**Vertical take-off surveillance aircraft**

**Who and why**
- Regional fire and coast-watch crews need hours of watch from a clearing with no runway.
- We need an unmanned aircraft that takes off and lands vertically, cruises on a fixed wing and carries a steerable camera.
- 60 a year.

**Performance**
- Payload 3 kg.
- At least 5 hours of watch, cruising at 110 km/h.
- Hover for 3 minutes a flight, with thrust of at least 1.4 times the take-off weight.
- Withstand 2.5 g in turns and gusts.
- Land at up to 1.5 m/s on short grass.
- The camera turns without limit and looks from the horizon to straight down.

**Size and mass**
- Span at most 4.5 m.
- 30 kg dry, 35 kg at take-off.
- Taken apart for transport, its largest piece goes into a van bay 2.2 m long, 1.4 m wide and 0.7 m high.
- Two people rig it in 15 minutes with hand tools.

**Must fit**
- Any battery drive runs at 44.4 V nominal, to share the crews' charging sets.

**Safety and environment**
- One hand control stops all thrust. It is at least 200 mm outside any rotor's sweep.
- Works in rain, in strong sun and in air up to 45 °C.

**Who makes it**
- A small airframe workshop. It can't laminate carbon or glass, and this volume won't carry hardened moulds.

# The design

## What the brief asks of the air and the ground

My piece weights add up to about 32.5 kg dry, including a 2.2 kg camera turret. With 5 kg of fuel and the full 3 kg payload, it lifts off at 38.3 kg, or 376 N. That is over the mass target, so I size the lift drive and the wing for the higher figure.

- Hover: 376 / 4 = 94 N a rotor.
- Cruise: an assumed glide ratio of 12 gives 31 N of drag. At 30.6 m/s and 65% propeller efficiency, that is 1.5 kW at the shaft.
- Wing: 0.76 m² stalls near 90 km/h at an assumed lift coefficient of 1.3, so 110 km/h leaves a fifth in hand.

## Two power plants, four rotors, three pieces of wing

| Choice | Taken | Alternative, and why it loses |
|---|---|---|
| Cruise power | Two-stroke pusher, separate electric lift | Batteries alone: 1.5 kW × 5 h = 7.5 kWh, 47 kg at our packs' 160 Wh/kg |
| Lift rotors | Four of 559 mm under two booms, 924 apart | 711 mm rotors need a fifth less hover power, but their tips pass 17 mm from the fuselage; ours pass at 93 mm |
| Wing break | Two joints, 620 mm from the centre | One centre joint carries about 166 N m at 1 g; ours carry 70 N m, and the body stays 1,240 mm wide |

The booms carry the tail clear of the pusher. The tank's middle is 24 mm ahead of the balance point, so burning 5 kg moves the balance by about 3 mm.

## Lift drive

At 94 N, ideal hover power is 1.17 kW a rotor. With 70% rotor efficiency that is 1.68 kW, or 2.6 N m at about 6,300 rpm. The motor is rated at 3.0 N m. At 7,900 rpm thrust scales to 149 N and torque to about 4.1 N m, against a peak of 4.8.

Two 22.2 V, 14 Ah packs in series hold 622 Wh. Hover takes 7.6 kW with 88% drive efficiency, which is 4.2 minutes on 85% of the charge. The 200 A contactor sees 172 A, or about 165 A without the spare payload.

Full thrust bends the boom by 149 N × 464 mm = 69 N m at the front hanger. The 31.75 × 1.6 tube sees 64 MPa there. Between the hangers, the slot for the feed sockets weakens it more: 65 N m / 720 mm³ = 90 MPa. The slot's corners and the 3 mm pin holes raise the stress locally, so the boom needs a proof load against its 240 MPa yield.

## Pusher and fuel

The 2.1 kW engine gives 2.0 N m continuously at 8,500 rpm, or 1.78 kW. At an assumed 0.5 kg/kWh, even that burns only 0.89 kg/h. The tank's 6.76 litres of petrol weigh 5.0 kg and last 5.6 h. All tank openings are in its top. Four rubber mounts carry the engine, and the firewall and a fixed duct floor shut its bay off from the tank.

## Wing and controls

The centre spar is a 25.4 × 3.175 tube. At 2.5 g it carries 391 N m at the fuselage: 391,000 / 1,100 mm³ = 355 MPa, against 503 for 7075-T6. The 19.05 mm joiner sees 321 MPa at the joint. The joiner alone locates each outer panel. A drag pin floating along the chord stops twist, and one M4 screw locks it.

Each aileron is split in two, with one servo per half. The largest half, 182 × 58 mm, needs about 0.18 N m at cruise (573 Pa × 0.182 m × (0.058 m)² × an assumed coefficient of 0.5). Elevators and rudders are narrower and need less. All eight servos are one 10 mm thick type, rated at 0.75 N m.

## Camera ball

Both axes are direct drives. Reaching 120°/s in 0.1 s takes about 0.09 N m in pan and 0.05 N m in tilt, for a 1.1 kg ball of 73 mm radius and 0.6 kg of yoke at about 60 mm; the motors are rated at 0.25 and 0.1. Pan runs on a sealed four-point bearing with a slip ring, so it turns endlessly. Tilt runs from 30° up to 110° down. The 0.4 mm encoder gaps are set by turned shoulders.

Fairings before and behind the ball smooth the belly, but they start to cut into the view ahead and astern at about 45° down, and block its middle above about 30° down. Both must be cut back, and the ball hung lower if need be, until the lenses see the horizon under the belly. What the legs, aerials and propeller still hide, and the cost in drag and ground clearance, have to be worked out.

## Landing

The main legs are 22.2 mm spring bars, tapered by two flats, on acetal skids that slide as the bars bend. I estimate 1.5 kN a leg at 1.5 m/s. At the 15 mm thick section, 1.5 kN × 158 mm / 708 mm³ = 335 MPa, and the leg's rake aft adds about 40, against 503. The nose leg has a 300 N gas spring and 50 mm of stroke, of which I expect to use 46 at 37.5 kg. With 0.8 kg on the payload plate, the nose leg bears about 8.6 kg instead of 8.0. That takes about 50 mm, so no stroke is left.

## Pieces without laminating

| Pieces | Material | Process, and what it asks |
|---|---|---|
| Belly, lids, wing skins | PC | Formed in hollow tools, then routed; open shapes |
| Nose, cowling, tail, pods, ailerons, turret shells | PA12 | Powder printing; openings for loose powder |
| Frames, trays, longerons | aluminium 6061-T6 | Laser-cut flat, slotted together |
| Motor mounts, hangers, wing joint ribs | aluminium 6061-T6 | Milled from plate |
| Turret bearing seats | aluminium 6061-T6 | Turned |
| Centre and tip spars, joiners, legs | aluminium 7075-T6 | Tube and bar, sawn; sliding seats reamed, main legs milled |
| Booms, rear and tail spars | aluminium 6061-T6 | Drawn tube, sawn; booms drilled in a jig |
| Light ribs; wing cores | plywood; foam | Laser; router |
| Tank | HDPE | Rotomoulded round three threaded inserts |

The 1.2 mm wing skins would buckle alone, so foam cores are bonded between the ribs. The long hatch grows 0.7 mm more than the frame in 30 K of sun (526 mm × 47 × 10⁻⁶ × 30), so it stops 2 mm short at each end over a foam seal.

Motors, rotors, engine, controllers, servos, cameras, radios and bearings are bought.

## Wiring, hoses and the stop

The packs feed two covered bus bars through a fused contactor. Leads run through the wing to a floating plug in each pylon, which meets the controllers' sockets in the boom. One CAN line a side serves servos and compass. Fuel runs from a weighted pick-up to the pump. The tank's breather ends at the port foot, away from the engine.

Pulling the arming plug opens both the contactor and the ignition loop. It and the ignition switch lie in wells on top of the nose.

## Assembly and service

1. Join the four forward frames, turret deck, battery floor and wing beams round the tank; add the longerons and bond the belly on.
2. Fit the main legs, rear tray and firewall, then nose, turret, boards, engine, cowling and back shell.
3. Close the centre wing over its cores and bolt it on with four M6 screws.
4. Wire each controller and motor outside the boom, slide them in, and bolt each boom on with two M6 screws.
5. Add tail, outer wings, rotors, packs, payload plate and hatches.

The hatches open with wing and cowling in place. Packs are charged on the ground only. They lift out once the payload plate's four screws are undone.

## Check against the brief

- **60 a year:** the processes fit, with no hardened moulds or laminating; the workshop's hours for each aircraft are still to be worked out.
- **Payload 3 kg:** to be tested, with 3 kg at the turret deck and 0.8 kg on the payload plate. The fitted turret takes 2.2 kg, which would leave 0.8 kg without a mount. So a plate bridges the packs on four posts from the longerons, with room for 120 × 80 × 45 mm. Two loose 20 mm straps hold the load, so no screw can reach the packs. It sits 454 mm ahead of the balance point and moves the balance forward by 0.8 × 454 / 38.3 = 9 mm, which the elevators trim.
- **Mass:** missed. About 32.5 kg dry and 37.5 kg at take-off, before the spare payload. To the buyer: are 32.5 kg dry and 38.3 kg with the full payload acceptable? If not, 3.3 kg must come out of the dry aircraft, since the 3 kg payload and the fuel for 5 hours must stay.
- **Span:** met, 4.0 m.
- **Van bay:** met, 1.90 × 1.24 × 0.60 m with the outer wings off and the rotors parked along the booms.
- **5 hours at 110 km/h:** to be tested; drag and fuel consumption are assumed.
- **3 minutes' hover:** to be tested; 4.2 calculated, or about 4 in air at 45 °C.
- **Thrust 1.4 times weight:** to be tested. I calculate 1.59, but a cautious estimate of the blades gives 1.44. Air at 45 °C is 9% thinner, which cuts these to 1.44 and 1.30 at the same speed. The lower one misses, so the rotors need more speed or pitch, within the motors' peak torque, before that test.
- **2.5 g:** to be proof-loaded; spar 355 MPa.
- **Landing at 1.5 m/s:** to be drop-tested on short grass, also with 0.8 kg on the payload plate; the nose strut has little stroke left, and none with that load. It needs a stronger gas spring before the drop test.
- **Camera view:** endless turn and straight down met; horizon met abeam, missed ahead and astern.
- **44.4 V:** met, 2 × 22.2 V in series.
- **Stop control:** met; the arming plug is about 275 mm outside the nearest rotor disc.
- **Rigging in 15 minutes:** to be timed.
- **Rain, sun and 45 °C:** to be tested. The lift motors' cooling slots face upward and let rain in, so their windings are sealed in resin and their angle sensors potted. The resin may cost some cooling, so the motors' temperature is to be measured over a full hover at 45 °C.

## Open points

Not yet in the model below:

- **Clear view ahead and astern:** holds up release.
- **Lower mass:** release waits for the buyer's answer.
- **Thrust in hot air:** rotor speed or pitch to be raised.
- **Nose strut:** stronger gas spring to be chosen.

design.py (build123d, millimetres) builds the pieces and their assembly, and ends with product, the parts list, where each made piece names the folder of its shop programs. Its other words: bodies: what moves as one, the first standing still; joins: how the copies of a body hold; joints: a tree, each at 0 in the pose drawn; stops: copies that meet at the end of a range; loops: pins that close a linkage; cables: drawn only; order: each copy with the way it comes from, and how far; show: about six seconds of the product at work; yearly: how many are made in a year; spec: the ratings, loads, sizes and flows of such a product; drives: what moves each axis; tools: tool points with their payload; balances: it walks, flies, swims or balances. Part 1 of 6:

FILE: design.py
"""Fixed-wing VTOL surveillance drone: four electric lift rotors, a two-stroke pusher and a pan-tilt camera ball."""

import functools
import math
from bisect import bisect

from build123d import *

# x runs forward from the wing's leading edge, y to port, z up from the feet.

SIDES = (1, -1)  # port, starboard
BOND = 0.18  # bond line between a shell and what stands in it
SEAM = 0.08  # each shell stops this far short of a seam
HEAVY_PLATE, PLATE, SHEET = 4.76, 3.04, 2.28  # gear frame, engine plate and bus bars; frames and trays; small plates
CUTTER_R = 3.5  # least corner of a routed opening
CLEAR = {2.2: 2.5, 2.9: 3.2, 3: 3.4, 4: 4.5, 5: 5.5, 6: 6.6}  # clearance holes
PILOT = {2.2: 1.7, 2.9: 2.3, 4.2: 3.3}  # holes for tapping screws in nylon
PIN_HOLE, CLOCK_HOLE = 4.2, 4.1  # for an M4 screw that serves as a cross pin, and for one that also clocks a joint
PLUG_WAY = 9  # lets a servo's plug through
LEAD_IN = 0.5
BEAM_TAP, GEAR_TAP, HANGER_TAP, HOUSING_TAP, POST_TAP = (5, 15, 18), (5, 12, 16), (6, 16, 19), (3, 7, 10), (4, 15, 18)  # size, thread, drilled

# Fuselage. Rows: x, half width, bottom, widest line, top, fullness above and below
SEAM_Z, SHELL, DRAFT = 322, 2, 1.5
POD = [(x, w, z0, mid, z1, 2.5, 3.2) for x, w, z0, mid, z1 in (
    (830, 2, 270, 272, 274), (824, 11, 262, 273, 283), (805, 22, 254, 275, 296), (770, 35, 246, 281, 312),
    (720, 49, 239, 292, 332), (650, 64, 235, 310, 354), (560, 78, 233, SEAM_Z, 377), (450, 89, 232, SEAM_Z, 399),
    (300, 97, 231, SEAM_Z, 422), (150, 100, 230, SEAM_Z, 438), (0, 100, 228, SEAM_Z, 447), (-100, 100, 227, SEAM_Z, 449),
    (-200, 99, 226, SEAM_Z, 446), (-350, 94, 230, SEAM_Z, 432), (-430, 89, 238, SEAM_Z, 422), (-520, 78, 253, 328, 409),
    (-600, 65, 272, 336, 396), (-650, 53, 290, 342, 388), (-672, 42, 303, 344, 382))]
NOSE_X, CONE_X, HATCH_X, REAR_HATCH_X, FIREWALL_X, TAIL_X = 830, 560, 30, -245, -430, -672
SCOOP = [(-395, 38, 385, 425, 470, 3, 3), (-470, 39, 380, 418, 466, 3, 3), (-550, 38, 370, 408, 456, 3, 3),
         (-610, 34, 360, 398, 444, 3, 3), (-634, 28, 360, 394, 436, 3, 3)]
DUCT_FLOOR_X = SCOOP[0][0] + 3  # a fixed arch floors the scoop from here to the firewall
# Both hatches stop short at each end, over a ledge with a foam seal: width and thickness
LID_GAP, LEDGE, LEDGE_FLANGE, LID_SEAL, SEAL_ROOM = 2, (12, 1.6), 8, (8, 2), 1.4
NOSE_WEB_Z, DUCT_WEB_Z = 358, 396  # the end ledges' webs reach down so far on their frames
EXHAUST_X, EXHAUST_Y, EXHAUST_Z, EXHAUST_D = -620, -55, 352, 34
SPILL_AT, SPILL_D = (-630, -40, 327), 10  # lets the hot air out under the tail pipe
TIP_SEAM_X, TIP_SEAM = 810, (0.8, 0.5)  # the nose cap's seam: width, depth
SHIELD_XS, LINER_XS, SHIELD_T, SHIELD_EYE = (-655, -452), (-600, -480), 1, 26
PIPE_D, PIPE_THREAD, STUB_L = 15, (12, 9), 25  # the exhaust's stub ends 20 outside the cowling
INLET_X, INLET, INLET_PITCH = -443, (18, 8), 22  # cooling air for the silencer
VENT_XS, VENT_L, VENT_Z0, VENT_Z1 = (231, 373), 86, 284, 316
VENT_DISC, VENT_STANDOFF = 32, 7  # the vents' ends follow a disc cutter that stands off the wall
CHIN = [(368, 8, 222, 242, 262, 2.2, 2.2), (358, 25, 205, 242, 280, 2.2, 2.2), (335, 42, 185, 242, 280, 2.2, 2.2),
        (300, 55, 171, 242, 280, 2.2, 2.2), (255, 62, 164, 242, 280, 2.2, 2.2)]
KEEL = [(175, 64, 163, 242, 280, 2.2, 2.2), (110, 58, 168, 242, 280, 2.2, 2.2), (30, 40, 192, 242, 280, 2.2, 2.2),
        (-55, 10, 224, 242, 260, 2.2, 2.2)]
ALTIMETER_X = -163
TOP_AERIAL_X, WHIP_X, STICK_X = 690, 583, 424
# The hand controls lie in wells on top of the nose, 250 clear of the rotors' discs
CONTROL_XS, CONTROL_WELL, CONTROL_FLOOR, CONTROL_BODY, CONTROL_FLANGE, CONTROL_SCREW_Y = {"switch": 728, "plug": 764}, 28, 6, (13, 18), 1.5, 10.5

# Frames and trays. A frame's x is its rear face, a tray's z its underside
NOSE_FRAME_X, BAY_FRAME_X, TANK_FRAME_X, GEAR_FRAME_X = CONE_X - PLATE, 303, 126, -191
FLOOR_Z, FLOOR_HALF, DECK_Z, TRAY_POST = 250, 56.5, 312, 40
FLOOR_TOP, DECK_TOP = FLOOR_Z + PLATE, DECK_Z + PLATE
TRAY_Z = DECK_TOP + TRAY_POST
TRAY_TOP = TRAY_Z + PLATE
TAB_Y, TAB_W, TAB_PLAY, TONGUE_W, TONGUE_X = 22, 16, 0.3, 70, 690
LONGERON_W, LONGERON_T, LONGERON_END_X = 9, 6.35, 594
HATCH_SCREW_XS, BACK_SCREW_XS, REAR_HATCH_SCREW_XS = (470, 160), (5, -215), (-275, -362)
LID_XS = HATCH_SCREW_XS + BACK_SCREW_XS + REAR_HATCH_SCREW_XS
LID_Z, LID_BAR, LID_LEAN, LID_INSET = 332, (19.05, 12.7), 3.5, SHELL + 0.35
LID_HOLE, LID_WASHER = 4, (3.2, 9, 0.8)  # the lids can swell in the sun under their nylon washers
CONE_SCREWS = [(s * y, z) for s in SIDES for y, z in ((64, 280), (61, 345))]
COWL_SCREWS, COWL_SEAT = [(s * y, z) for s in SIDES for y, z in ((74, 275), (70, 373))], 4
BEAM_Y, BEAM_BAR, SEAT_Z = 52, 15.875, 408
BEAM_Z = SEAT_Z - BEAM_BAR / 2
TANK_X0, TANK_X1, TANK_W, TANK_Z0, TANK_WALL = -179, 119, 174, 236, 3  # 7.0 litres: 6.76 of fuel, and room for it to warm by 35 K
TANK_Z1 = SEAT_Z - BEAM_BAR
TANK_R_LOW, TANK_R_TOP, TANK_R_END = 46, 26, 15
# Filler, vent valve and outlet screw onto bonded seals, into M22 x 1.5 inserts that are moulded into the tank's top; no hole lies under the fuel
TANK_PORT_XS = FILLER_X, VALVE_X, OUTLET_X = 80, 34, -148
TANK_THREAD, TANK_INSERT, TANK_HOLE, TANK_SEAL = (22, 9), (32, 10), 20, (22.7, 30, 2)  # diameter and length; the seal's bore, diameter and thickness
FITTING_HEX, BARB_Z, BARB_L, DIP_L, VALVE_TURN = (27, 9), 12, 22, 24, 135  # across flats, top; the swivel barbs; the outlet's inner barb
FILLER_NECK, FILLER_PORT, FILLER_SEAL, FILLER_GAP = 24, 28, (38, 8), 5.7  # the neck ends flush in the hatch, which squeezes a foam ring round it to this gap
CLUNK_X, CLUNK_D = -45, 18
PAD, PAD_SQUEEZED, TANK_PAD_Z = (100, 20, 10), 7, 313  # foam pads at both ends of the tank and of the packs
TANK_STRAP_XS, PACK_STRAP_XS, STRAP_W = (54, -132), (375, 465), 20
PACK_X, PACK = 430, (184, 58, 82)
PACK_STOP, PACK_STOP_T, PACK_STOP_SCREW = (20, 108, 22), 3, (12, 45)
PAYLOAD_XS, PAYLOAD_POST_XS, PAYLOAD_POST, PAYLOAD_WINDOW = (363, 437), (370, 430), 15, (48, 26, 59)  # a window's length, width and y
BUS_X, BUS_BAR, BUS_PITCH, BUS_BASE = 154, (12, 76), 20, 7
BUS_TERMINALS, BUS_SCREW_Y, LUG_X, LUG_T, LUG_L = (-20, -10, 0, 20), 32, 8.5, 1.5, 11
TAP_Y, FUSE_L, BARRIER_H, BUS_COVER_T, BUS_CATCH = BUS_TERMINALS[1], 22, 10, 1.3, (3, 1.6, 0.5)  # the catch's height, width and depth
POWER_BOARD, POWER_AT = (120, 70), (238, -41)
PILOT_BOARD, PILOT_AT = (76, 60), (216, 42)
BOARD_T, BOARD_POST, BOARD_EDGE = 1.6, 8, 4
THERMAL_PAD, THERMAL_PAD_Y = (100, 20, 9), -13  # squeezed between the tray and the power board, under its converters and diodes
# The middles of the boards' sockets; every cable has its own
POWER_PLUGS = {**{name: (x, 28) for name, x in (("left wing", -45.5), ("left tail", -32.5), ("right wing", -19.5), ("right tail", -6.5),
                                                ("engine", 9.5), ("radios", 22.5), ("autopilot", 38))},
               **{name: (26 * k - 44, -29) for k, name in enumerate(("bus", "generator", "backup"))}, "turret": (46, -29)}
PILOT_PLUGS = {"power": (16, -24), "left front": (-2, -24), "right front": (-11, -24), "debug": (-22, -24),
               "radios": (21, 24), "receiver": (7, 24), "turret": (-6, 24), "altimeter": (-20, 24)}
TRAY_POSTS = [(x, s * 70) for x in (140, 280) for s in SIDES]
# Boxed units: size
UNITS = {"radio": (62, 19, 50), "driver": (56, 26, 16), "receiver": (34, 34, 14), "engine unit": (90, 52, 26),
         "pump": (70, 30, 34), "backup": (104, 36, 36), "contactor": (56, 30, 22), "stabiliser": (44, 26, 14)}
EAR, EAR_T, CONTACTOR_Z = 9, 2, 393
LARGE_BUSH, SMALL_BUSH = (12, 15), (4, 6)  # cable bushes: bore, hole
# The frames' windows that looms pass, each lined with edge trim: half width, bottom, top
LOOM_WINDOWS, TRIM_T, TRIM_LIP = {"nose": (50, 262, 355), "bay": (56, 324, 377), "tank": (42, 382, 424), "gear": (32, 388, 407)}, 0.8, 2

# Legs
LEG_CHORD, LEG_THICK, NOSE_LEG_THICK, LEG_CHANNEL, LEG_CHANNEL_Z = 46, 20, 25, (16.5, 5), 45  # a channel's offset and diameter
NOSE_LEG_X, SHOE, MAIN_SHOE = 671, (140, 36, 3), (66, 42)
FOOT_AT, HIP_AT = (-253, 247, 0), (-216, 83, 230)
# The main legs are solid spring bars, tapered by two flats; their feet are skids, which slide outward as the legs bend in a landing at 1.5 m/s
SPRING_D, SPRING_BORE, SPRING_TAPER = 22.225, 22.3, [(0, 6), (20, 6), (120, 10), (275, 15), (300, 23.2)]  # distance from the tip, thickness
FOOT, FOOT_EDGE, FOOT_SEAT, FOOT_SCREW_X, LEG_START = (48, 30, 8), 3, (6, 4), 16, 15  # a screw's seat: diameter, depth; the leg's tip is this high
SOCKET_Z, SOCKET_DEPTH, SOCKET_W, GEAR_T, GEAR_PIN, GEAR_BAR, GEAR_ARCH = 255, 45, 31, 37, 22, 19, (30, 258)
GEAR_SCREWS = [(y, 296) for y in (-20, 0, 20)] + [(side * 38, 265) for side in SIDES]
# The nose leg is a tube in which a slider runs against a gas spring. It stands in a post between the battery floor and a brace on the longerons
NOSE_TUBE, NOSE_SEAT, NOSE_PLAY, NOSE_STROKE, NOSE_FOOT_T = (19.05, 1.7), 19.1, 0.3, 50, 4
BOOT_FLOOR, BOOT_LAP, SKIRT_Z, SKIRT_T = 20, 4, 56, 1.3  # the slider's boot runs up into the fairing's skirt
SLIDER_D, SLIDER_Z, SLIDER_TAP, GUIDE_L, GUIDE_BORE, NOSE_BUSH = 12.7, 10, (5, 10, 14), 70, 15.9, (12.75, 15.875, 15)
GAS_ROD, GAS_BODY, GAS_CAP, GAS_STUD, GAS_EYE = (6, NOSE_STROKE + 5), (15, 74), 8, 8, 16  # diameter and length
NOSE_TUBE_Z = BOOT_FLOOR + NOSE_STROKE
SLIDER_TOP = NOSE_TUBE_Z + GUIDE_L + 2
NOSE_PIN_Z, NOSE_PIN_HOLE = SLIDER_TOP + GAS_ROD[1] + GAS_BODY[1] + GAS_EYE, 5.1
POST_BAR, POST_SQUARE, BRACE_T, BRACE_NOSE, BRACE_SCREW_XS = 28.575, 20.6, 6.35, 16, (570, 586)
BRACE_Z, BRACE_WINDOW = SEAM_Z - LONGERON_T / 2 - BRACE_T, [(572, 52), (594, 46), (648, 14)]

# Wing. Sections: leading edge, chord, thickness
WING_Z, JOINT_Y, TIP_Y, SKIN, CAMBER = 424, 620, 1860, 1.2, 0.015
ROOT, TIP = (0, 222, 33), (-8, 166, 22)
PANEL_GAP = 0.6
WINGLET_ROOT, SPIGOT_L, WINGLET_SCREWS, WINGLET_SCREW_Y = 40, 36, (-40, -104), 1886
WINGLET = [(-8, 1900, 0, 0, 166, 22), (-9, 1932, 4, 14, 163, 20), (-14, 1961, 16, 36, 158, 17),  # x, y, z, cant, chord, thickness
           (-33, 1980, 40, 62, 142, 14), (-61, 1989, 68, 77, 119, 12), (-90, 1993, 97, 83, 95, 10), (-118, 1995, 125, 85, 72, 8), (-146, 1997, 152, 85, 50, 6)]
LIGHT_X, LIGHT_D, LIGHT_STEM = -48, 20, 8
SPAR_X, SPAR_Z, SPAR_WALL, SPAR_D, JOINER_D, TIP_SPAR_D = -52, 2.2, 3.175, 25.4, 19.05, 12.7
JOINER_YS, TIP_SPAR_YS, TIP_SPAR_WALL = (440, 1300), (1200, TIP_Y - 2), 1.6
JOINER_MOUTH = 21.2
JOINER_SEAT, TIP_SPAR_SEAT = (19.2, JOINT_Y - JOINER_YS[0] + 5), (12.9, JOINER_YS[1] - TIP_SPAR_YS[0] + 5)  # reamed: diameter, depth
REAR_SPAR_X, REAR_SPAR_D, REAR_SPAR_WALL, REAR_SPAR_BORE, RIB_END_X = -172, 9.525, 0.9, 9.6, -190
WING_BOLT_XS, BOLT_SEAT, BOLT_BORE, SPACER_L, SPACER_BORE, HARD_T = (-24, -150), 6, 11, 10, 12.2, 15.875
DRAG_PIN_X, DRAG_PIN_Z, DRAG_PIN_D, DRAG_BORE, LOCK_SEAT, LOCK_BORE = -140, 3, 7.938, 8, 9, 7.5
DRAG_SLOT, LOCK_HOLE, DRAG_FLAT = 9.2, 5, 3  # the pin floats along the chord, so the joiner alone locates the panel; a flat clocks its cross hole
WINDOW_X, WINDOW, DUCT_X, DUCT_D = -99, (58, 16), -82, 16
RIB_T, RIB_NOSE_X, CENTRE_RIB_YS, PANEL_RIB_YS = 4, -30, (190, 325), (623, 720, 1298)
# Foam cores, bonded to both skins and the spar between the ribs
CORE_NOSE, CORE_END, CHANNEL_TOP = 0.04, 0.86, 8  # shares of the chord; height of the channels, which are open below
CENTRE_CORE_L, CENTRE_CORE_YS, CENTRE_CORE_END, CENTRE_CHANNEL = 126, (124, 257.5, 390.5, 537), 0.74, (-125, -70)
PANEL_CORE_YS, PANEL_CHANNEL, PIN_CHANNEL = ((636, 702), (723, 1295), (1301, 1437)), (-92, -76), (-145, -135)
COMPASS_X, COMPASS_SLOT, COMPASS_YS = -79, (36, 12), (1870, 1894)
PROBE_Y, PROBE_W, PROBE_L = 715, 6, 20  # a stub on each leading edge: the air's temperature to starboard, the pitot's socket to port
PITOT_TUBE, PITOT_THREAD, PITOT_DROOP = (4, 160), 8, 8  # the tube reaches ahead of the wing's pressure field, and droops into its upwash
AILERON_X, AILERON_CUT_X, WEB_X, WEB_T = -132, -124.5, -120, 2
HINGE_YS, HINGE_T, BAY_Y, BAY_ARM, BAY_HALF, END_PLAY = (1442, 1824), 8, 1633, 42, 58, 0.5
# Each hinge rod lies between a blind seat and a keeper: the winglet, or a screw in the fin's corner. With that off, pliers can draw it
ROD_D, ROD_SEAT, ROD_GRIP, ROD_FLOOR, KEEPER_SEAT, KEEPER_BOSS, KEEPER_HEAD = 3, 3.2, 8, 1.5, 35, 7, 8
ROD_FIT, PIN_FIT, HINGE_BUSH, HORN_BUSH, BUSH_PLAY = 3.06, 2.03, (4.5, 5), 3.5, 0.2  # bushes, bonded into both ends of a control surface and into its horn

# Servo and link: the origin is on the servo's axis in the plane of its arm, which points to -z
LINK_L, ARM_L, ARM_T, PIN_D, FORK_W = 44, 17, 2, 2, 4.6
SERVO_X, SERVO_Y, SERVO_T, SERVO_EAR, SERVO_EAR_Y = (-23, 7), (4, 36), 10, 6, (10, 12)
COVER_X, COVER_Y, COVER_SEAT, COVER_SCREW_X, COVER_SCREW_YS, LEAD_X = (-30, 14), (-12, 46), 1.2, -8, (-8, 41.5), 2
POCKET_PLAY = 0.1

# Booms and lift pods; heights from the boom's axis
BOOM_Y, BOOM_Z, BOOM_D, BOOM_WALL = 462, 368, 31.75, 1.6
FRONT_X, REAR_X, BOOM_END_X, ROTOR_D, ROTOR_PITCH = 440, -525, -960, 559, 183
POD_WALL = 1.5
POD_NECK = [(0, 43, -28, 0, 25, 3, 3), (-35, 39, -26, 0, 24, 3, 3), (-60, 28, -22, 0, 22, 2.8, 2.8),
            (-88, 20, -19, 0, 19.5, 2.2, 2.2), (-112, 17.7, -17.7, 0, 17.7, 2, 2)]
FRONT_POD = [(108, 1.5, -1.5, 0, 1.5, 2, 2), (98, 7, -5, 0, 5, 2.2, 2.2), (80, 18, -13, 0, 13, 2.5, 2.5),
             (55, 31, -22, 0, 21.5, 3, 3), (30, 39, -26, 0, 24, 3, 3), *POD_NECK]
REAR_POD = [*((-x, *rest) for x, *rest in POD_NECK[:0:-1]), *POD_NECK]
POD_VENT_XS, POD_VENT, POD_VENT_Z = (-14, 14), (16, 5), -11
CAP_SLOT, CAP_SLOT_PITCH, CAP_SLOTS = (40, 4), 7.5, 5  # cooling air goes in here, through the mount's floor and the windings, and out of the bell
MOUNT_D, MOUNT_BORE, MOUNT_Z, MOUNT_FLOOR, MOUNT_L, MOUNT_NECK, MOUNT_R = 71, 65, (-15, 16), 5, 122, 32, 8
# The mount widens round the bell: diameter and top, outside and inside. Its rim is notched behind the pod's vents
BELL_CUP_D, BELL_CUP_TOP, BELL_CUP_BORE, BELL_CUP_SHOULDER, RIM_NOTCH = 81, 7, 76, 1.5, (48, 5.5)
MOUNT_EYE, AIR_HOLE, AIR_PCD, NECK_DEPTH, NECK_SCREW, LEAD_SLOT, LEAD_SLOT_X = 14, 13, 36, 21.5, 10, (16, 8), 29
GUARD_BORE, GUARD_Z, GUARD_T, GUARD_GATE = 52, 2.2, 1, 20
PLUG_STUB, PLUG_PLAY, PLUG_IN, PLUG_COLLAR, PLUG_L, PLUG_BORE, PLUG_SCREW_XS = 25, 0.08, 21, 3, 45, 19, (71, 83)
MOTOR_D, MOTOR_PCD, MOTOR_H, HUB_PCD, HUB_T, CAP_SCREW_Y = 74, 30, 45, 20, 10, 29
STATOR_D, STATOR_L, STATOR_Z, STATOR_SLOTS, MOTOR_GAP, COIL_HEAD = 66, 28, -11, 24, 0.5, 2  # the stack's top lies at STATOR_Z from the motor's foot
POD_MOUTH, POD_FLARE, POD_RIB_XS = MOTOR_D + 3, 15, (42, 48)  # the mouth round the bell flares downward by this angle, which blunts its lip
CONTROLLER_X, CONTROLLER_L, CONTROLLER_SCREW_X, CONTROLLER_PLAY = 160, 80, 25, 0.15
CONNECTOR_L = 14
# Lift feed: two sockets stand back to back in a slot in the boom's top, and one plug that floats in the pylon meets both. x from their middle
FEED_X, FEED_XS, FEED_ZS, FEED_W, FEED_BODY_W, FEED_R, FEED_PLAY = -97, (2.5, 29, 44), (2, 18, 27), 12, 16, 3, 0.2  # ends of nose and lug; foot, face, plug's top
FEED_WAYS, FEED_SCREW_XS, FEED_DROP = {"minus": 8, "plus": 17, "signal": 24.5}, (32.5, 39.5), 7  # dropped so far, a socket passes along the bore
BULLET_D, BULLET_SLEEVE, BULLET_PIN_L, BULLET_LIP, BULLET_CUP = 5.5, 7, 12, 1, (5.6, 3.5)  # 5.5 mm bullet contacts, 10 engaged
HEADER_PITCH, HEADER_PIN, HEADER_T, HEADER_SOCKET_H = 2.54, (0.64, 6), 2.5, 8.5  # 2 x 3 pin header
FEED_EAR_X, FEED_EAR_T, FEED_BUSH, FEED_BUSH_Z, FEED_BAR = 34.5, 2, (6.5, 9, 6), 21.4, (8, 11)  # the bush's neck, flange and height; the pylon's cross bars
FEED_Y, FEED_SLOT_W = 10.3, 9  # the leads pass the wing's skin beside the rib
HANGER_D, HANGER_POST, HANGER_PIN = 36, 14, (3, 6)

# Tail. Fin sections: leading edge, height, chord, thickness
TAIL_Z, TAIL_HINGE_X, TAIL_EDGE, TAIL_WALL = 588, -1034, 0.6, 1.2
TAIL_RIGGING = 4  # the tailplane stands nose down by this angle, which trims the cruise
TAILPLANE, CORNER_R, TAIL_SPAR_X, TAIL_SPAR_D, TAIL_SPAR_WALL = (-956, 112, 16), 28, -970, 7.938, 1.2
VENTRAL = [(-1030, 298, 40, 7), (-985, 318, 84, 13), (-915, 350, 149, 20), (-893, 385, 170, 22)]
FIN_TOP = (-948, TAIL_Z - CORNER_R, 118, 16.5)
TAIL_HALF = BOOM_Y - CORNER_R
TAIL_JOINT_Y, ELEVATOR_YS, ELEVATOR_ARM_Y = 140, (148, 426), 255
RUDDER_ZS, RUDDER_ARM_Z, COVE_LIP, FIN_SOCKET_X, TAIL_DUCT_X = (397, 552), 430, 4.5, -878, -988

# Engine
PROP_Z, PROP_X, PROP_D, PROP_PITCH, PROP_HUB, PROP_PCD, PROP_ANGLE = 345, -678, 381, 330, 16, 28, 43
ENGINE_BUFFER, ENGINE_SQUARE, ENGINE_BUFFERS = 20, 60, (96, 84)
ENGINE_X = FIREWALL_X - ENGINE_BUFFER - HEAVY_PLATE
CYLINDER_X, INTAKE_X, INTAKE_Y, THROTTLE_Y = -85, -70, 32, 13

# Turret
TURRET_X, TURRET_Z, BALL_R, YOKE_R, WELL_R, PAN_ANGLE, TILT_ANGLE = 212, 210, 73, 74, 77, -38, 37
DRUM, BALL_WALL, SPLIT_X, FACE_X = 42, 2, 24, 60
THERMAL_AT, THERMAL_D, DAY_AT, DAY_D, BEZEL = (-13, 0), 46, (23, 10), 22, (2.5, 1.5)  # the bezel's width and height
VISOR_SCREWS = [(s * 26, z) for s in SIDES for z in (-42, 42)]
DAMPER, DAMPER_SQUARE = 15, 88
PAN_Z = DECK_Z - DAMPER - TURRET_Z  # the underside of the pan bearing
DISC_Z, CHEEK_SCREWS = (75, 81), [(s * 24, 55) for s in SIDES]
PAN_BEARING, PAN_SHOULDER, PLATE_BORE, HOUSING_PCD, CAP_PCD, HUB_SCREW_PCD = (50, 66, 8), 54, 61, 80, 56, 39
PAN_STATOR_Z, HOUSING_H, HOUSING_FLANGE, HOUSING_BORE, HUB_SPIGOT = 16, 37, 4, 48, (20, 3)
LABYRINTH, CHEEK_PEG, CHEEK_PEG_Y, CUP_FLANGE = (66, 70, 2), 3, 62, (46, 1.5)
PEG_SEAT, PEG_SLOT = CHEEK_PEG + 0.2, CHEEK_PEG + 1.2  # one peg of each cheek stands in a hole, the other in a slot that points at it
READER, ENCODER_GAP, ENCODER_L = (40, 3), 0.4, 4.8  # both encoders have the same gap, set by shoulders
ENCODER_Z = HOUSING_H - READER[1] - ENCODER_GAP - ENCODER_L
TRUNNION_START, LEAD_CHANNEL, GYRO_AT, GYRO = 60, 8, (22, -25), (18, 8)
TILT_BEARING, CUP_D, CUP_Y, TILT_STATOR_Y, TRUNNION_Y, TRUNNION_PCD = (17, 26, 5), 44, (43, 62), 53.2, (37.5, 64), 28
TILT_RANGE, PEG_R, PEG_D, PEG_L, STOP_T, STOP_ANGLE = (-110, 30), 29, 6, 5, 4, 84  # the stops lie 4 degrees beyond the range

MIN_Z = (Align.CENTER, Align.CENTER, Align.MIN)
MAX_Z = (Align.CENTER, Align.CENTER, Align.MAX)
CUT = Mode.SUBTRACT


# ---------------------------------------------------------------- shapes that many pieces share

def rod(start, way, d, length):
    return Solid.make_cylinder(d / 2, length, Plane(start, z_dir=way))


def slab(xs, ys, zs):
    return Solid.make_box(abs(xs[1] - xs[0]), abs(ys[1] - ys[0]), abs(zs[1] - zs[0]), Plane((min(xs), min(ys), min(zs))))


def circle_of(pcd, count, start=45):
    return [(pcd / 2 * math.cos(a), pcd / 2 * math.sin(a)) for a in (math.radians(start + 360 * k / count) for k in range(count))]


def grid_of(dx, dy):
    return [(i * dx / 2, j * dy / 2) for i in SIDES for j in SIDES]


def across(y):
    """A sketch plane at y with x to the right and z up; it extrudes toward -y."""
    return Plane.XZ.offset(-y)


def curve(points):
    return Edge.make_spline(points, parameters=list(range(len(points))))


def closed(*runs):
    """Curves through each run of points, joined end to end by straight lines."""
    edges = []
    for run, after in zip(runs, runs[1:] + runs[:1]):
        if len(run) > 1:
            edges.append(curve(run))
        if (run[-1] - after[0]).length > 1e-6:
            edges.append(Edge.make_line(run[-1], after[0]))
    return Wire(edges)


def turned(*outline):
    """A solid of revolution about z from (diameter, z) corners."""
    return Solid.revolve(Face(Wire.make_polygon([(d / 2, 0, z) for d, z in outline])), 360, Axis.Z)


def mirrored(shape):
    return shape.mirror(Plane.XZ)


def row_at(rows, x):
    """The row at x, on curves that pass through the given rows and never overshoot them."""
    rows = sorted(rows)
    k = min(max(bisect([r[0] for r in rows], x) - 1, 0), len(rows) - 2)

    def slope(i, j):
        rates = [(b[j] - a[j]) / (b[0] - a[0]) for a, b in zip(rows, rows[1:])][max(i - 1, 0):i + 1]
        p, q = rates[0], rates[-1]
        return 2 * p * q / (p + q) if p * q > 0 else 0

    h = rows[k + 1][0] - rows[k][0]
    t = (x - rows[k][0]) / h
    return [(1 + 2 * t) * (1 - t) ** 2 * rows[k][j] + t * (1 - t) ** 2 * h * slope(k, j)
            + t * t * (3 - 2 * t) * rows[k + 1][j] + t * t * (t - 1) * h * slope(k + 1, j) for j in range(1, len(rows[0]))]


def hull_arch(rows, x, side, inset=0.0, count=20):
    """Points over the top (side 1) or under the bottom (-1) of a hull, from port to starboard, inset from its surface."""
    lean = math.tan(math.radians(DRAFT)) if rows is POD else 0
    here, ahead, behind = (row_at(rows, x + step) for step in (0, 0.5, -0.5))

    def spot(row, turn):
        w, z0, mid, z1, above, below = row
        n, high = (above, z1 - mid) if side > 0 else (below, z0 - mid)
        c, s = math.cos(turn), math.sin(turn)
        r = (abs(c) ** n + abs(s) ** n) ** (-1 / n)
        return Vector(0, (w - lean * abs(high) * r * s) * r * c, mid + high * r * s)

    points = []
    for k in range(count + 1):
        turn = math.pi * k / count
        p = spot(here, turn)
        along = (spot(here, turn + 1e-3) - spot(here, turn - 1e-3)).normalized()
        out = Vector(0, side * along.Z, -side * along.Y)
        q = p - out * inset * math.hypot(1, (spot(ahead, turn) - spot(behind, turn)).dot(out))
        points.append(Vector(x, q.Y, p.Z if k in (0, count) else q.Z))
    return points


def stations(x0, x1, count=20):
    return [x0 + (x1 - x0) * (k / count + (1 - math.cos(math.pi * k / count)) / 2) / 2 for k in range(count + 1)]


def hull_wire(rows, x, inset=0.0):
    ring = hull_arch(rows, x, 1, inset) + hull_arch(rows, x, -1, inset)[-2:0:-1]
    return Wire([Edge.make_spline(ring[3:] + ring[:3], periodic=True, parameters=list(range(len(ring) + 1)))])


def hull(rows, x0, x1, inset=0.0, count=16):
    return Solid.make_loft([hull_wire(rows, x, inset) for x in stations(x0, x1, count)])


def half_hull(rows, x0, x1, side, count=16):
    """What lies above or below the widest line."""
    return Solid.make_loft([closed(hull_arch(rows, x, side)) for x in stations(x0, x1, count)])


def half_shell(rows, x0, x1, side, wall, count=20, inset=0.0):
    wires = []
    for x in stations(x0, x1, count):
        outer, inner = hull_arch(rows, x, side, inset), hull_arch(rows, x, side, inset + wall)
        for arch in (outer, inner):
            arch[0], arch[-1] = (end + Vector(0, 0, side * SEAM) for end in (arch[0], arch[-1]))
        wires.append(closed(outer, inner[::-1]))
    return Solid.make_loft(wires)


def half_width(x, z, inset=0.0):
    """The fuselage's half width at height z."""
    side = 1 if z > row_at(POD, x)[2] else -1
    arch = hull_arch(POD, x, side, inset, 120)[:61]
    return next((a.Y + (b.Y - a.Y) * (z - a.Z) / (b.Z - a.Z) for a, b in zip(arch, arch[1:]) if (a.Z - z) * (b.Z - z) <= 0), 0)


def wall_plane(x, z, side, inset=0.0):
    """An upright plane on the fuselage's side, looking out."""
    slope = (half_width(x + 10, z) - half_width(x - 10, z)) / 20
    out = Vector(-slope, side, 0).normalized()
    return Plane(Vector(x, side * half_width(x, z), z) - out * inset, x_dir=Vector(0, 0, 1).cross(out), z_dir=out)


def foil(section, s, camber=CAMBER, edge=SKIN + SEAM):
    """A point of a four-digit aerofoil: s runs from -1 at the trailing edge below, round the nose, to 1 above."""
    nose, chord, thick = section
    u = s * s
    half = 5 * thick * (0.2969 * abs(s) - 0.126 * u - 0.3516 * u ** 2 + 0.2843 * u ** 3 - 0.1036 * u ** 4) + edge * u
    return Vector(nose - u * chord, 0, math.copysign(half, s) + 4 * camber * chord * u * (1 - u))


def foil_z(section, x, side, **shape):
    return foil(section, side * math.sqrt((section[0] - x) / section[1]), **shape).Z


def foil_run(section, s0, s1, inset=0.0, count=24, **shape):
    points = []
    for k in range(count + 1):
        s = s0 + (s1 - s0) * k / count
        along = (foil(section, s + 1e-4, **shape) - foil(section, s - 1e-4, **shape)).normalized()
        points.append(foil(section, s, **shape) - Vector(along.Z, 0, -along.X) * inset)
    return points


def foil_wire(section, inset=0.0, end=None, **shape):
    """The outline in the xz plane, cut off at x = end."""
    s = 1 if end is None else math.sqrt((section[0] - end) / section[1])
    return closed(foil_run(section, -s, s, inset, **shape))


def core_of(section, wall):
    """A smaller aerofoil that leaves a wall inside this one."""
    nose, chord, thick = section
    return nose - 2 * wall, 0.92 * chord - 2 * wall, thick - 2.2 * wall


def wing_at(y):
    share = max(abs(y) - JOINT_Y, 0) / (TIP_Y - JOINT_Y)
    return tuple(a + (b - a) * share for a, b in zip(ROOT, TIP))


def prism(wire, y0, y1):
    return Solid.extrude(Face(Pos(0, y0, 0) * wire), (0, y1 - y0, 0))


def tube(d, wall, length):
    with BuildPart() as part:
        with BuildSketch():
            Circle(d / 2)
            Circle(d / 2 - wall, mode=CUT)
        extrude(amount=length)
    return part.part


def facing(at, way, x_dir=None):
    """The place whose z axis points this way."""
    way = Vector(way).normalized()
    return Plane(at, x_dir=x_dir and Vector(x_dir) - way * way.dot(Vector(x_dir)), z_dir=way).location


# ---------------------------------------------------------------- fuselage shells

def vent_path(x, side):
    """The two ends of the line that the vent cutter's axis follows."""
    out = wall_plane(x, VENT_Z1, side, -VENT_STANDOFF)
    reach = VENT_L / 2 - math.sqrt((VENT_DISC / 2) ** 2 - VENT_STANDOFF ** 2)
    return [out.origin + out.x_dir * way * reach for way in (-1, 1)]


def leg_point(z, side=1):
    """The main leg's axis at height z."""
    p = Vector(FOOT_AT) + (Vector(HIP_AT) - Vector(FOOT_AT)) * (z / HIP_AT[2])
    return Vector(p.X, side * p.Y, p.Z)


def leg_way(side=1):
    return (leg_point(1, side) - leg_point(0, side)).normalized()


def breather_point(z):
    """The tank's breather runs down the rear channel of the port leg's fairing."""
    return leg_point(z) - Vector(LEG_CHANNEL[0], 0, 0)


LEG_HOLE, AERIAL_HOLE, LEAD_HOLE, BREATHER_HOLE = 24, 6.6, 6, 4.2
ALTIMETER_LEAD_X, DRAIN_X = GEAR_FRAME_X - 8, -112
BELLY_HOLES = [(STICK_X, AERIAL_HOLE), (ALTIMETER_LEAD_X, LEAD_HOLE), (DRAIN_X, LEAD_HOLE)]
BREATHER_WAY = (Vector(-1, 0, 0) - 2 * leg_way()).normalized()  # out of the fairing's trailing edge, just above the foot


def make_belly_shell():
    with BuildPart() as part:
        add(half_shell(POD, FIREWALL_X + SEAM, CONE_X - SEAM, -1, SHELL))
        with Locations((TURRET_X, 0, TURRET_Z)):
            Cylinder(WELL_R, 60, align=MIN_Z, mode=CUT)
        add([rod((x, 0, TURRET_Z), (0, 0, 1), d, 40) for x, d in BELLY_HOLES], mode=CUT)
        add([rod(leg_point(220, side), leg_way(side), LEG_HOLE, 50) for side in SIDES], mode=CUT)
        add(rod(breather_point(220), leg_way(), BREATHER_HOLE, 50), mode=CUT)
        with BuildSketch(Plane.XY.offset(VENT_Z0)):
            for a, b in (vent_path(x, side) for x in VENT_XS for side in SIDES):
                SlotCenterPoint(tuple((a + b) / 2)[:2], tuple(b)[:2], VENT_DISC)
        extrude(amount=VENT_Z1 - VENT_Z0, mode=CUT)
    return part.part


def lid_holes(xs):
    return [wall_plane(x, LID_Z, side).location * Rot(-LID_LEAN, 0, 0) for x in xs for side in SIDES]


FILLER_TOP = math.floor(row_at(POD, FILLER_X)[3])


def make_hatch():
    with BuildPart() as part:
        add(half_shell(POD, HATCH_X + LID_GAP, CONE_X - LID_GAP, 1, SHELL, 12))
        with Locations(*lid_holes(HATCH_SCREW_XS)):
            Cylinder(LID_HOLE / 2, 10, mode=CUT)
        with Locations((FILLER_X, 0, FILLER_TOP)):
            Cylinder(FILLER_PORT / 2, 12, mode=CUT)
    return part.part


@functools.cache
def saddle():
    """The opening that the wing lies in, seen from above."""
    nose, chord, _ = ROOT
    xs = [nose - chord * share for share in (0.02, 0.08, 0.22, 0.45, 0.72, 1)]
    edge = [(x, half_width(x, WING_Z + foil_z(ROOT, x, -1) - 1.2)) for x in xs]
    edge[0], edge[-1] = (nose + 1, edge[0][1]), (nose - chord - 1.5, edge[-1][1] + 1)
    with BuildSketch() as sketch:
        Polygon(*edge, *[(x, -y) for x, y in edge[::-1]], align=None)
        fillet(sketch.vertices(), CUTTER_R + 1)
    return sketch.sketch


def make_back_shell():
    with BuildPart() as part:
        add(half_shell(POD, REAR_HATCH_X, HATCH_X, 1, SHELL, 12))
        extrude(Pos(0, 0, 390) * saddle(), amount=80, dir=(0, 0, 1), mode=CUT)
        with Locations(*lid_holes(BACK_SCREW_XS)):
            Cylinder(LID_HOLE / 2, 10, mode=CUT)
    return part.part


def make_rear_hatch():
    """It lifts off with wing and cowling in place."""
    with BuildPart() as part:
        add(half_shell(POD, DUCT_FLOOR_X + LID_GAP, REAR_HATCH_X - LID_GAP, 1, SHELL, 12))
        with Locations(*lid_holes(REAR_HATCH_SCREW_XS)):
            Cylinder(LID_HOLE / 2, 10, mode=CUT)
    return part.part


# The ledges: where each starts, and the way to its hatch
LEDGES = {"Nose": (NOSE_FRAME_X, -1), "Front": (HATCH_X, 1), "Rear": (REAR_HATCH_X, -1), "Duct": (DUCT_FLOOR_X, 1)}
LEDGE_TOP = SHELL + SEAL_ROOM  # under the surface


def band(seam, start, end, outer, inner):
    """An arch over the longerons from start to end beyond a seam, between two depths under the fuselage's surface."""
    x, way = LEDGES[seam]
    with BuildPart() as part:
        add(half_shell(POD, *sorted((x + way * start, x + way * end)), 1, inner - outer, 3, outer))
        split(bisect_by=Plane.XY.offset(SEAM_Z + LONGERON_T / 2 + BOND))
    return part.part


def ledge(seam, flange_top=SHELL + BOND):
    """A flange under the fixed shell, and a step that carries the seal."""
    with BuildPart() as part:
        add(band(seam, -LEDGE_FLANGE, LEDGE[0], flange_top, LEDGE_TOP + LEDGE[1]))
        add(band(seam, 0, LEDGE[0] + 1, 0, LEDGE_TOP), mode=CUT)
    return part.part


def crown(x, z, depth):
    """A web from x forward that fills an arch above z, and bonds to a frame's face."""
    with BuildPart() as part:
        add(hull(POD, x, x + SHELL, depth, 2))
        split(bisect_by=Plane.XY.offset(z))
    return part.part


def make_front_ledge():
    return ledge("Front")


def make_rear_ledge():
    return ledge("Rear")


def make_nose_ledge():
    """Its flange stands on the nose frame."""
    with BuildPart() as part:
        add(band("Nose", 0, LEDGE[0], LEDGE_TOP, LEDGE_FLANGE))
        add(band("Nose", SHELL, LEDGE[0] + 1, LEDGE_TOP + LEDGE[1], LEDGE_FLANGE + 1), mode=CUT)
        add(crown(NOSE_FRAME_X - SHELL, NOSE_WEB_Z, LEDGE_TOP + LEDGE[1] / 2))
    return part.part


def make_duct_floor():
    """Bonded to the firewall's edge and face, it shuts the scoop and the engine's room off from the fuel bay."""
    with BuildPart() as part:
        add(half_shell(POD, FIREWALL_X + SEAM, DUCT_FLOOR_X, 1, SHELL, 4))
        add([ledge("Duct", SHELL / 2), crown(FIREWALL_X + PLATE + SEAM, DUCT_WEB_Z, SHELL / 2)])
    return part.part


def make_wing_fairing():
    """Carries the fuselage's back across the top of the wing."""
    nose, chord, _ = ROOT
    xs = [nose - chord * share for share in (0.005, 0.03, 0.1, 0.2, 0.35, 0.5, 0.65, 0.8, 0.995)]
    edge = [Vector(x, half_width(x, WING_Z + foil_z(ROOT, x, 1) + 1.5), WING_Z + 2) for x in xs]

    def plan(points):
        port = Edge.make_spline(points)
        return Face(Wire([port, mirrored(port), *(Edge.make_line(p, (p.X, -p.Y, p.Z)) for p in (points[0], points[-1]))]))

    with BuildPart() as part:
        extrude(plan(edge), amount=40, dir=(0, 0, 1))
        add(hull(POD, nose - chord - 10, nose + 10, count=6), mode=Mode.INTERSECT)
        add(Pos(0, 0, WING_Z) * prism(foil_wire(ROOT, -BOND), -80, 80), mode=CUT)
        room = Solid.extrude(plan([p - Vector(0, 14, 1) for p in edge[4:-1]] + [Vector(xs[-1] + 3, edge[-1].Y - 10, WING_Z + 1)]), (0, 0, 40))
        add(room & hull(POD, nose - chord - 10, nose + 10, SHELL, 6), mode=CUT)
    return part.part


def bosses(x, way, spots):
    """Screw bosses that run out to the wall."""
    return [rod((x, y, z), (way, 0, 0), 10, 16).fuse(slab((x, x + way * 16), (y, 1.4 * y), (z - 5, z + 5))) for y, z in spots]


def pilots(x, way, spots):
    return [rod((x, y, z), (way, 0, 0), PILOT[2.9], 13) for y, z in spots]


def aerial_pads():
    """Outer face and outward way of the flat seats for the nose's two aerials."""
    return [(Vector(TOP_AERIAL_X, 0, row_at(POD, TOP_AERIAL_X)[3] + 2.5), Vector(0, 0, 1)),
            (Vector(WHIP_X, 0, row_at(POD, WHIP_X)[1] - 0.6), Vector(0, 0, -1))]


PAD_T = 7.5
CONTROLS = {name: Pos(x, 0, round(row_at(POD, x + CONTROL_WELL / 2)[3]) - 3) for name, x in CONTROL_XS.items()}  # the wells' floors
CONTROL_SCREWS = [at * Pos(0, side * CONTROL_SCREW_Y, 0) for at in CONTROLS.values() for side in SIDES]


def make_nose_cone():
    outer = hull(POD, CONE_X, NOSE_X, count=20)
    with BuildPart() as part:
        add(outer)
        with BuildPart(mode=CUT):
            add(hull(POD, CONE_X - 1, NOSE_X - 14, SHELL))
            add(bosses(CONE_X - 2, 1, CONE_SCREWS), mode=CUT)
            with Locations(*[at * Pos(0, 0, -CONTROL_FLOOR) for at in CONTROLS.values()]):
                Cylinder(CONTROL_WELL / 2 + SHELL, 30, align=MIN_Z, mode=CUT)
        add(pilots(CONE_X, 1, CONE_SCREWS), mode=CUT)
        with BuildPart(mode=CUT):
            add(rod((TIP_SEAM_X, 0, row_at(POD, TIP_SEAM_X)[2]), (1, 0, 0), 60, TIP_SEAM[0]))
            add(hull(POD, TIP_SEAM_X - 1, TIP_SEAM_X + 2, TIP_SEAM[1], 2), mode=CUT)
        with Locations(*CONTROLS.values()):  # wells that drain forward
            Cylinder(CONTROL_WELL / 2, 30, align=MIN_Z, mode=CUT)
            Cylinder(CONTROL_BODY[0] / 2 + 0.2, CONTROL_FLOOR, align=MAX_Z, mode=CUT)
            with Locations((CONTROL_WELL / 2, 0, 2)):
                Box(6, 3, 10, align=MIN_Z, mode=CUT)
        with Locations(*CONTROL_SCREWS):
            Cylinder(PILOT[2.2] / 2, CONTROL_FLOOR, align=MAX_Z, mode=CUT)
        add([rod(at, -way, 14, PAD_T) for at, way in aerial_pads()])
        add([rod(at, -way, AERIAL_HOLE, PAD_T) for at, way in aerial_pads()], mode=CUT)
        add(rod((NOSE_LEG_X, 0, FLOOR_Z), (0, 0, -1), NOSE_TUBE[0] + 4 * NOSE_PLAY, 30), mode=CUT)  # the leg passes without touching
        add(rod((NOSE_LEG_X, 0, NOSE_PIN_Z), (0, 1, 0), 9.5, 80), mode=CUT)  # way in for the leg's screw
    return part.part


def scoop_duct():
    return hull(SCOOP, SCOOP[-1][0] - 1, SCOOP[0][0] + 1, SHELL, 8)


def make_scoop():
    """Leads cooling air over the cylinder."""
    mouth, outlet = SCOOP[0][0], SCOOP[-1][0]
    with BuildPart() as part:
        add(hull(SCOOP, outlet, mouth, count=8))
        add(hull(POD, outlet - 5, mouth + 5, -SEAM), mode=CUT)
        add(scoop_duct(), mode=CUT)
    return part.part

def make_cowling():
    with BuildPart() as part:
        add(hull(POD, TAIL_X, FIREWALL_X))
        with BuildPart(mode=CUT):
            add(hull(POD, TAIL_X - 0.5, FIREWALL_X + 1, SHELL))
            add(bosses(FIREWALL_X + 2, -1, COWL_SCREWS), mode=CUT)
        add(scoop_duct(), mode=CUT)
        add([rod((FIREWALL_X - x, y, z), (-1, 0, 0), d, 200) for y, z in COWL_SCREWS for x, d in ((0, CLEAR[3]), (COWL_SEAT, 6.4))], mode=CUT)
        add([rod((EXHAUST_X, -40, EXHAUST_Z), (0, -1, 0), EXHAUST_D, 40), rod(SPILL_AT, (0, -1, 0), SPILL_D, 40)], mode=CUT)
        with BuildSketch(Plane((INLET_X, 0, FLOOR_Z + 10))):
            with GridLocations(0, INLET_PITCH, 1, 3):
                SlotOverall(*INLET, rotation=90)
        extrude(amount=-30, mode=CUT)
    return part.part


def belly_fairing(rows, room, window):
    """A bonding flange runs round a window (x, length, width) in its top."""
    x0, x1 = rows[-1][0], rows[0][0]
    with BuildPart() as part:
        add(half_hull(rows, x0, x1, -1, count=10))
        with BuildPart(mode=CUT):
            add(hull(rows, *room, SHELL, 10))
            add(rod((TURRET_X, 0, 100), (0, 0, 1), 2 * (WELL_R + SHELL), 200), mode=CUT)
            add(hull(POD, x0 - 10, x1 + 10, -1.5 * SHELL, 6), mode=CUT)
            with BuildSketch(Plane((window[0], 0, TANK_Z0))):
                Ellipse(window[1] / 2, window[2] / 2)
            extrude(amount=-14)
        add(rod((TURRET_X, 0, 100), (0, 0, 1), 2 * WELL_R, 200), mode=CUT)
        add(hull(POD, x0 - 10, x1 + 10, -BOND, 6), mode=CUT)
    return part.part


def make_chin_fairing():
    return belly_fairing(CHIN, (CHIN[-1][0] - 1, CHIN[0][0] - 10), (320, 40, 52))


def make_keel_fairing():
    return belly_fairing(KEEL, (KEEL[-1][0] + 20, KEEL[0][0] + 1), (65, 110, 56))


def make_vent():
    """A louvred box in the window; z looks out, y up."""
    high, long, tuck = VENT_Z1 - VENT_Z0 - 0.3, VENT_L - 9, 2.6
    with BuildPart() as part:
        with BuildSketch(Plane.YZ):
            Polygon((-0.15, 0), (-0.15 - high, -tuck), (-0.15 - high, -tuck - 10), (-0.15, -10), align=None)
        extrude(amount=long / 2, both=True)
        with Locations((0, -0.15 - high / 2, -9.5)):
            Box(long - 3, high - 3, 12, align=MIN_Z, mode=CUT)
            with GridLocations(0, 6, 1, 5):
                Box(long - 8, 2, 12, mode=CUT)
        with BuildSketch(Plane.YZ):  # wings that close the window's ends from inside
            Polygon((-0.15, -4), (-0.15 - high, -tuck - 4), (-0.15 - high, -tuck - 5.5), (-0.15, -5.5), align=None)
        wings = extrude(amount=VENT_L / 2 + 2, both=True, mode=Mode.PRIVATE)
        add(wings - slab((-long / 2 + 1, long / 2 - 1), (-50, 10), (-20, 10)))
    return part.part


# ---------------------------------------------------------------- frames and trays

def longeron_edge(x):
    return half_width(x, SEAM_Z + LONGERON_T / 2, SHELL + BOND)


def frame_window(half, z0, z1, grow=0.0):
    with BuildSketch() as sketch:
        with Locations((0, (z0 + z1) / 2)):
            RectangleRounded(2 * (half + grow), z1 - z0 + 2 * grow, min(16, (z1 - z0) / 2 - 1) + grow)
    return sketch.sketch


def frame(x, windows=(), slots=(), holes=(), top=500, thick=PLATE):
    """A bulkhead: windows (half width, bottom, top), heights of the trays that it carries, and holes (y, z, d)."""
    narrow = x + thick if x > 0 else x
    outline = hull_wire(POD, narrow, SHELL + BOND)
    notch = min(longeron_edge(x), longeron_edge(x + thick)) - LONGERON_W - 0.1
    with BuildPart() as part:
        extrude(Face(Pos(x - narrow, 0, 0) * outline), amount=thick, dir=(1, 0, 0))
        with BuildSketch(Plane.YZ.offset(x)):
            with Locations((notch + 15, SEAM_Z), (-notch - 15, SEAM_Z)):
                Rectangle(30, LONGERON_T + TAB_PLAY)
            with Locations((0, top + 50)):
                Rectangle(200, 100)
            add([frame_window(*window) for window in windows])
            for z in slots:
                with Locations((TAB_Y, z + PLATE / 2), (-TAB_Y, z + PLATE / 2)):
                    Rectangle(TAB_W + TAB_PLAY, PLATE + TAB_PLAY)
            for y, z, d in holes:
                with Locations((y, z)):
                    Circle(d / 2)
        extrude(amount=thick, mode=CUT)
    return part.part


# Where the boxed units stand
UNIT_PLACES = {
    "radio": [Pos(606, y, FLOOR_TOP) for y in (-22, 0, 22)],
    "driver": [Pos(TURRET_X, side * 68, DECK_TOP) for side in SIDES],
    "receiver": [Pos(277, 36, TRAY_TOP) * Rot(0, 0, 90)],
    "engine unit": [Pos(-307, -42, DECK_TOP)],
    "pump": [Pos(-330, 52, DECK_TOP)],
    "backup": [Pos(-314, 8, DECK_TOP)],
    "contactor": [facing((BAY_FRAME_X + PLATE, 0, CONTACTOR_Z), (1, 0, 0), (0, 1, 0))],
    "stabiliser": [Pos(282, 0, DECK_TOP) * Rot(0, 0, 90)]}
PACK_ENDS = [Pos(PACK_X, 0, FLOOR_TOP) * Rot(0, 0, turn) * Pos(PACK[0] / 2 + PAD_SQUEEZED, 0, 0) for turn in (0, 180)]  # x looks away from the packs
PACK_STOP_SCREWS = [at * Pos(PACK_STOP_SCREW[0], side * PACK_STOP_SCREW[1], 0) for at in PACK_ENDS for side in SIDES]
BUS_SCREWS = [(BUS_X, side * (BUS_BAR[1] / 2 + 6)) for side in SIDES]
BEAM_HOLES = [(side * BEAM_Y, BEAM_Z, CLEAR[5]) for side in SIDES]
FIREWALL_PORTS, NOSE_PORT = [(side * 68, 345, LARGE_BUSH[1]) for side in SIDES], (0, 243.5, SMALL_BUSH[1])


def unit_feet(*kinds):
    return [place * Pos(way * (UNITS[kind][0] + EAR) / 2, 0, 0) for kind in kinds for place in UNIT_PLACES[kind] for way in SIDES]


def unit_spots(*kinds):
    return [tuple(foot.position)[:2] for foot in unit_feet(*kinds)]


def board_holes(size, at=(0, 0)):
    return [(at[0] + x, at[1] + y) for x, y in grid_of(size[0] - 2 * BOARD_EDGE, size[1] - 2 * BOARD_EDGE)]


BOARD_POSTS, BOARD_DAMPERS = board_holes(POWER_BOARD, POWER_AT), board_holes(PILOT_BOARD, PILOT_AT)


def make_nose_frame():
    with BuildPart() as part:
        add(frame(NOSE_FRAME_X, [LOOM_WINDOWS["nose"]], holes=[(y, z, CLEAR[2.9]) for y, z in CONE_SCREWS] + [NOSE_PORT]))
        with Locations((CONE_X, 0, FLOOR_Z + PLATE / 2)):
            Box(4 * PLATE, TONGUE_W + TAB_PLAY, PLATE + TAB_PLAY, mode=CUT)
    return part.part


def make_bay_frame():
    tapped = [(foot.position.Y, foot.position.Z, 3) for foot in unit_feet("contactor")]
    return frame(BAY_FRAME_X, [(62, 260, 304), LOOM_WINDOWS["bay"]], (FLOOR_Z, DECK_Z), tapped + [(0, CONTACTOR_Z, LARGE_BUSH[1])])


def make_tank_frame():
    return frame(TANK_FRAME_X, [(66, 250, 302), (66, 324, 372), LOOM_WINDOWS["tank"]], (DECK_Z,), BEAM_HOLES)


def make_gear_frame():
    holes = BEAM_HOLES + [(y, z, CLEAR[5]) for y, z in GEAR_SCREWS]
    return frame(GEAR_FRAME_X, [(24, 244, 284), (66, 324, 378), LOOM_WINDOWS["gear"]], (DECK_Z,), holes, SEAT_Z + 6, HEAVY_PLATE)


def make_firewall():
    mounts = [(y, PROP_Z + z, CLEAR[6]) for y, z in grid_of(*ENGINE_BUFFERS)]
    return frame(FIREWALL_X, (), (DECK_Z,), mounts + FIREWALL_PORTS + [(y, z, 3) for y, z in COWL_SCREWS])


BRACE_SCREWS = [(x, side * (longeron_edge(x) - LONGERON_W / 2)) for side in SIDES for x in BRACE_SCREW_XS]
PAYLOAD_SPOTS = [(x, side * (longeron_edge(x) - 5.8)) for side in SIDES for x in PAYLOAD_POST_XS]  # clear of the hatch
PAYLOAD_Z = SEAM_Z + LONGERON_T / 2 + PAYLOAD_POST
POST_SCREWS = [(NOSE_LEG_X + x, y) for x, y in grid_of(POST_SQUARE, POST_SQUARE)]


def make_longeron():
    """It runs on through the nose frame to carry the nose leg's brace."""
    xs = stations(FIREWALL_X, LONGERON_END_X)
    outer = [Vector(x, longeron_edge(x), -LONGERON_T / 2) for x in xs]
    with BuildPart() as part:
        extrude(Face(closed(outer, [p - Vector(0, LONGERON_W, 0) for p in outer[::-1]])), amount=LONGERON_T, dir=(0, 0, 1))
        with Locations(*BRACE_SCREWS[:2]):
            Cylinder(2, LONGERON_T, mode=CUT)
        with Locations(*PAYLOAD_SPOTS[:2]):
            Cylinder(1.5, LONGERON_T, mode=CUT)
    return part.part


def tray(x0, x1, half, z, tabs=(), tapped=(), holes=(), windows=()):
    """A plate from x0 to x1 with tabs into the frames at the given x, M3 holes, holes (x, y, d) and windows (x, y, length, width)."""
    with BuildPart() as part:
        with BuildSketch(Plane.XY.offset(z)):
            with Locations(((x0 + x1) / 2, 0)):
                RectangleRounded(x1 - x0, 2 * half, 8)
            for x in tabs:
                with Locations((x, TAB_Y), (x, -TAB_Y)):
                    Rectangle(2 * PLATE, TAB_W)
            for x, y, d in [*holes, *((x, y, 3) for x, y in tapped)]:
                with Locations((x, y)):
                    Circle(d / 2, mode=CUT)
            for x, y, length, width in windows:
                with Locations((x, y)):
                    RectangleRounded(length, width, 6, mode=CUT)
        extrude(amount=PLATE)
    return part.part


def make_battery_floor():
    rear = BAY_FRAME_X + PLATE
    with BuildPart() as part:
        add(tray(rear, NOSE_FRAME_X, FLOOR_HALF, FLOOR_Z, (rear,), [tuple(at.position)[:2] for at in PACK_STOP_SCREWS],
                 windows=[(x, 0, 60, 70) for x in (345, 424, 505)]))
        add(tray(NOSE_FRAME_X - 10, TONGUE_X, TONGUE_W / 2, FLOOR_Z, tapped=unit_spots("radio"),
                 holes=[(NOSE_LEG_X, 0, NOSE_TUBE[0] + 2 * NOSE_PLAY), *((x, y, CLEAR[4]) for x, y in POST_SCREWS)]))
    return part.part
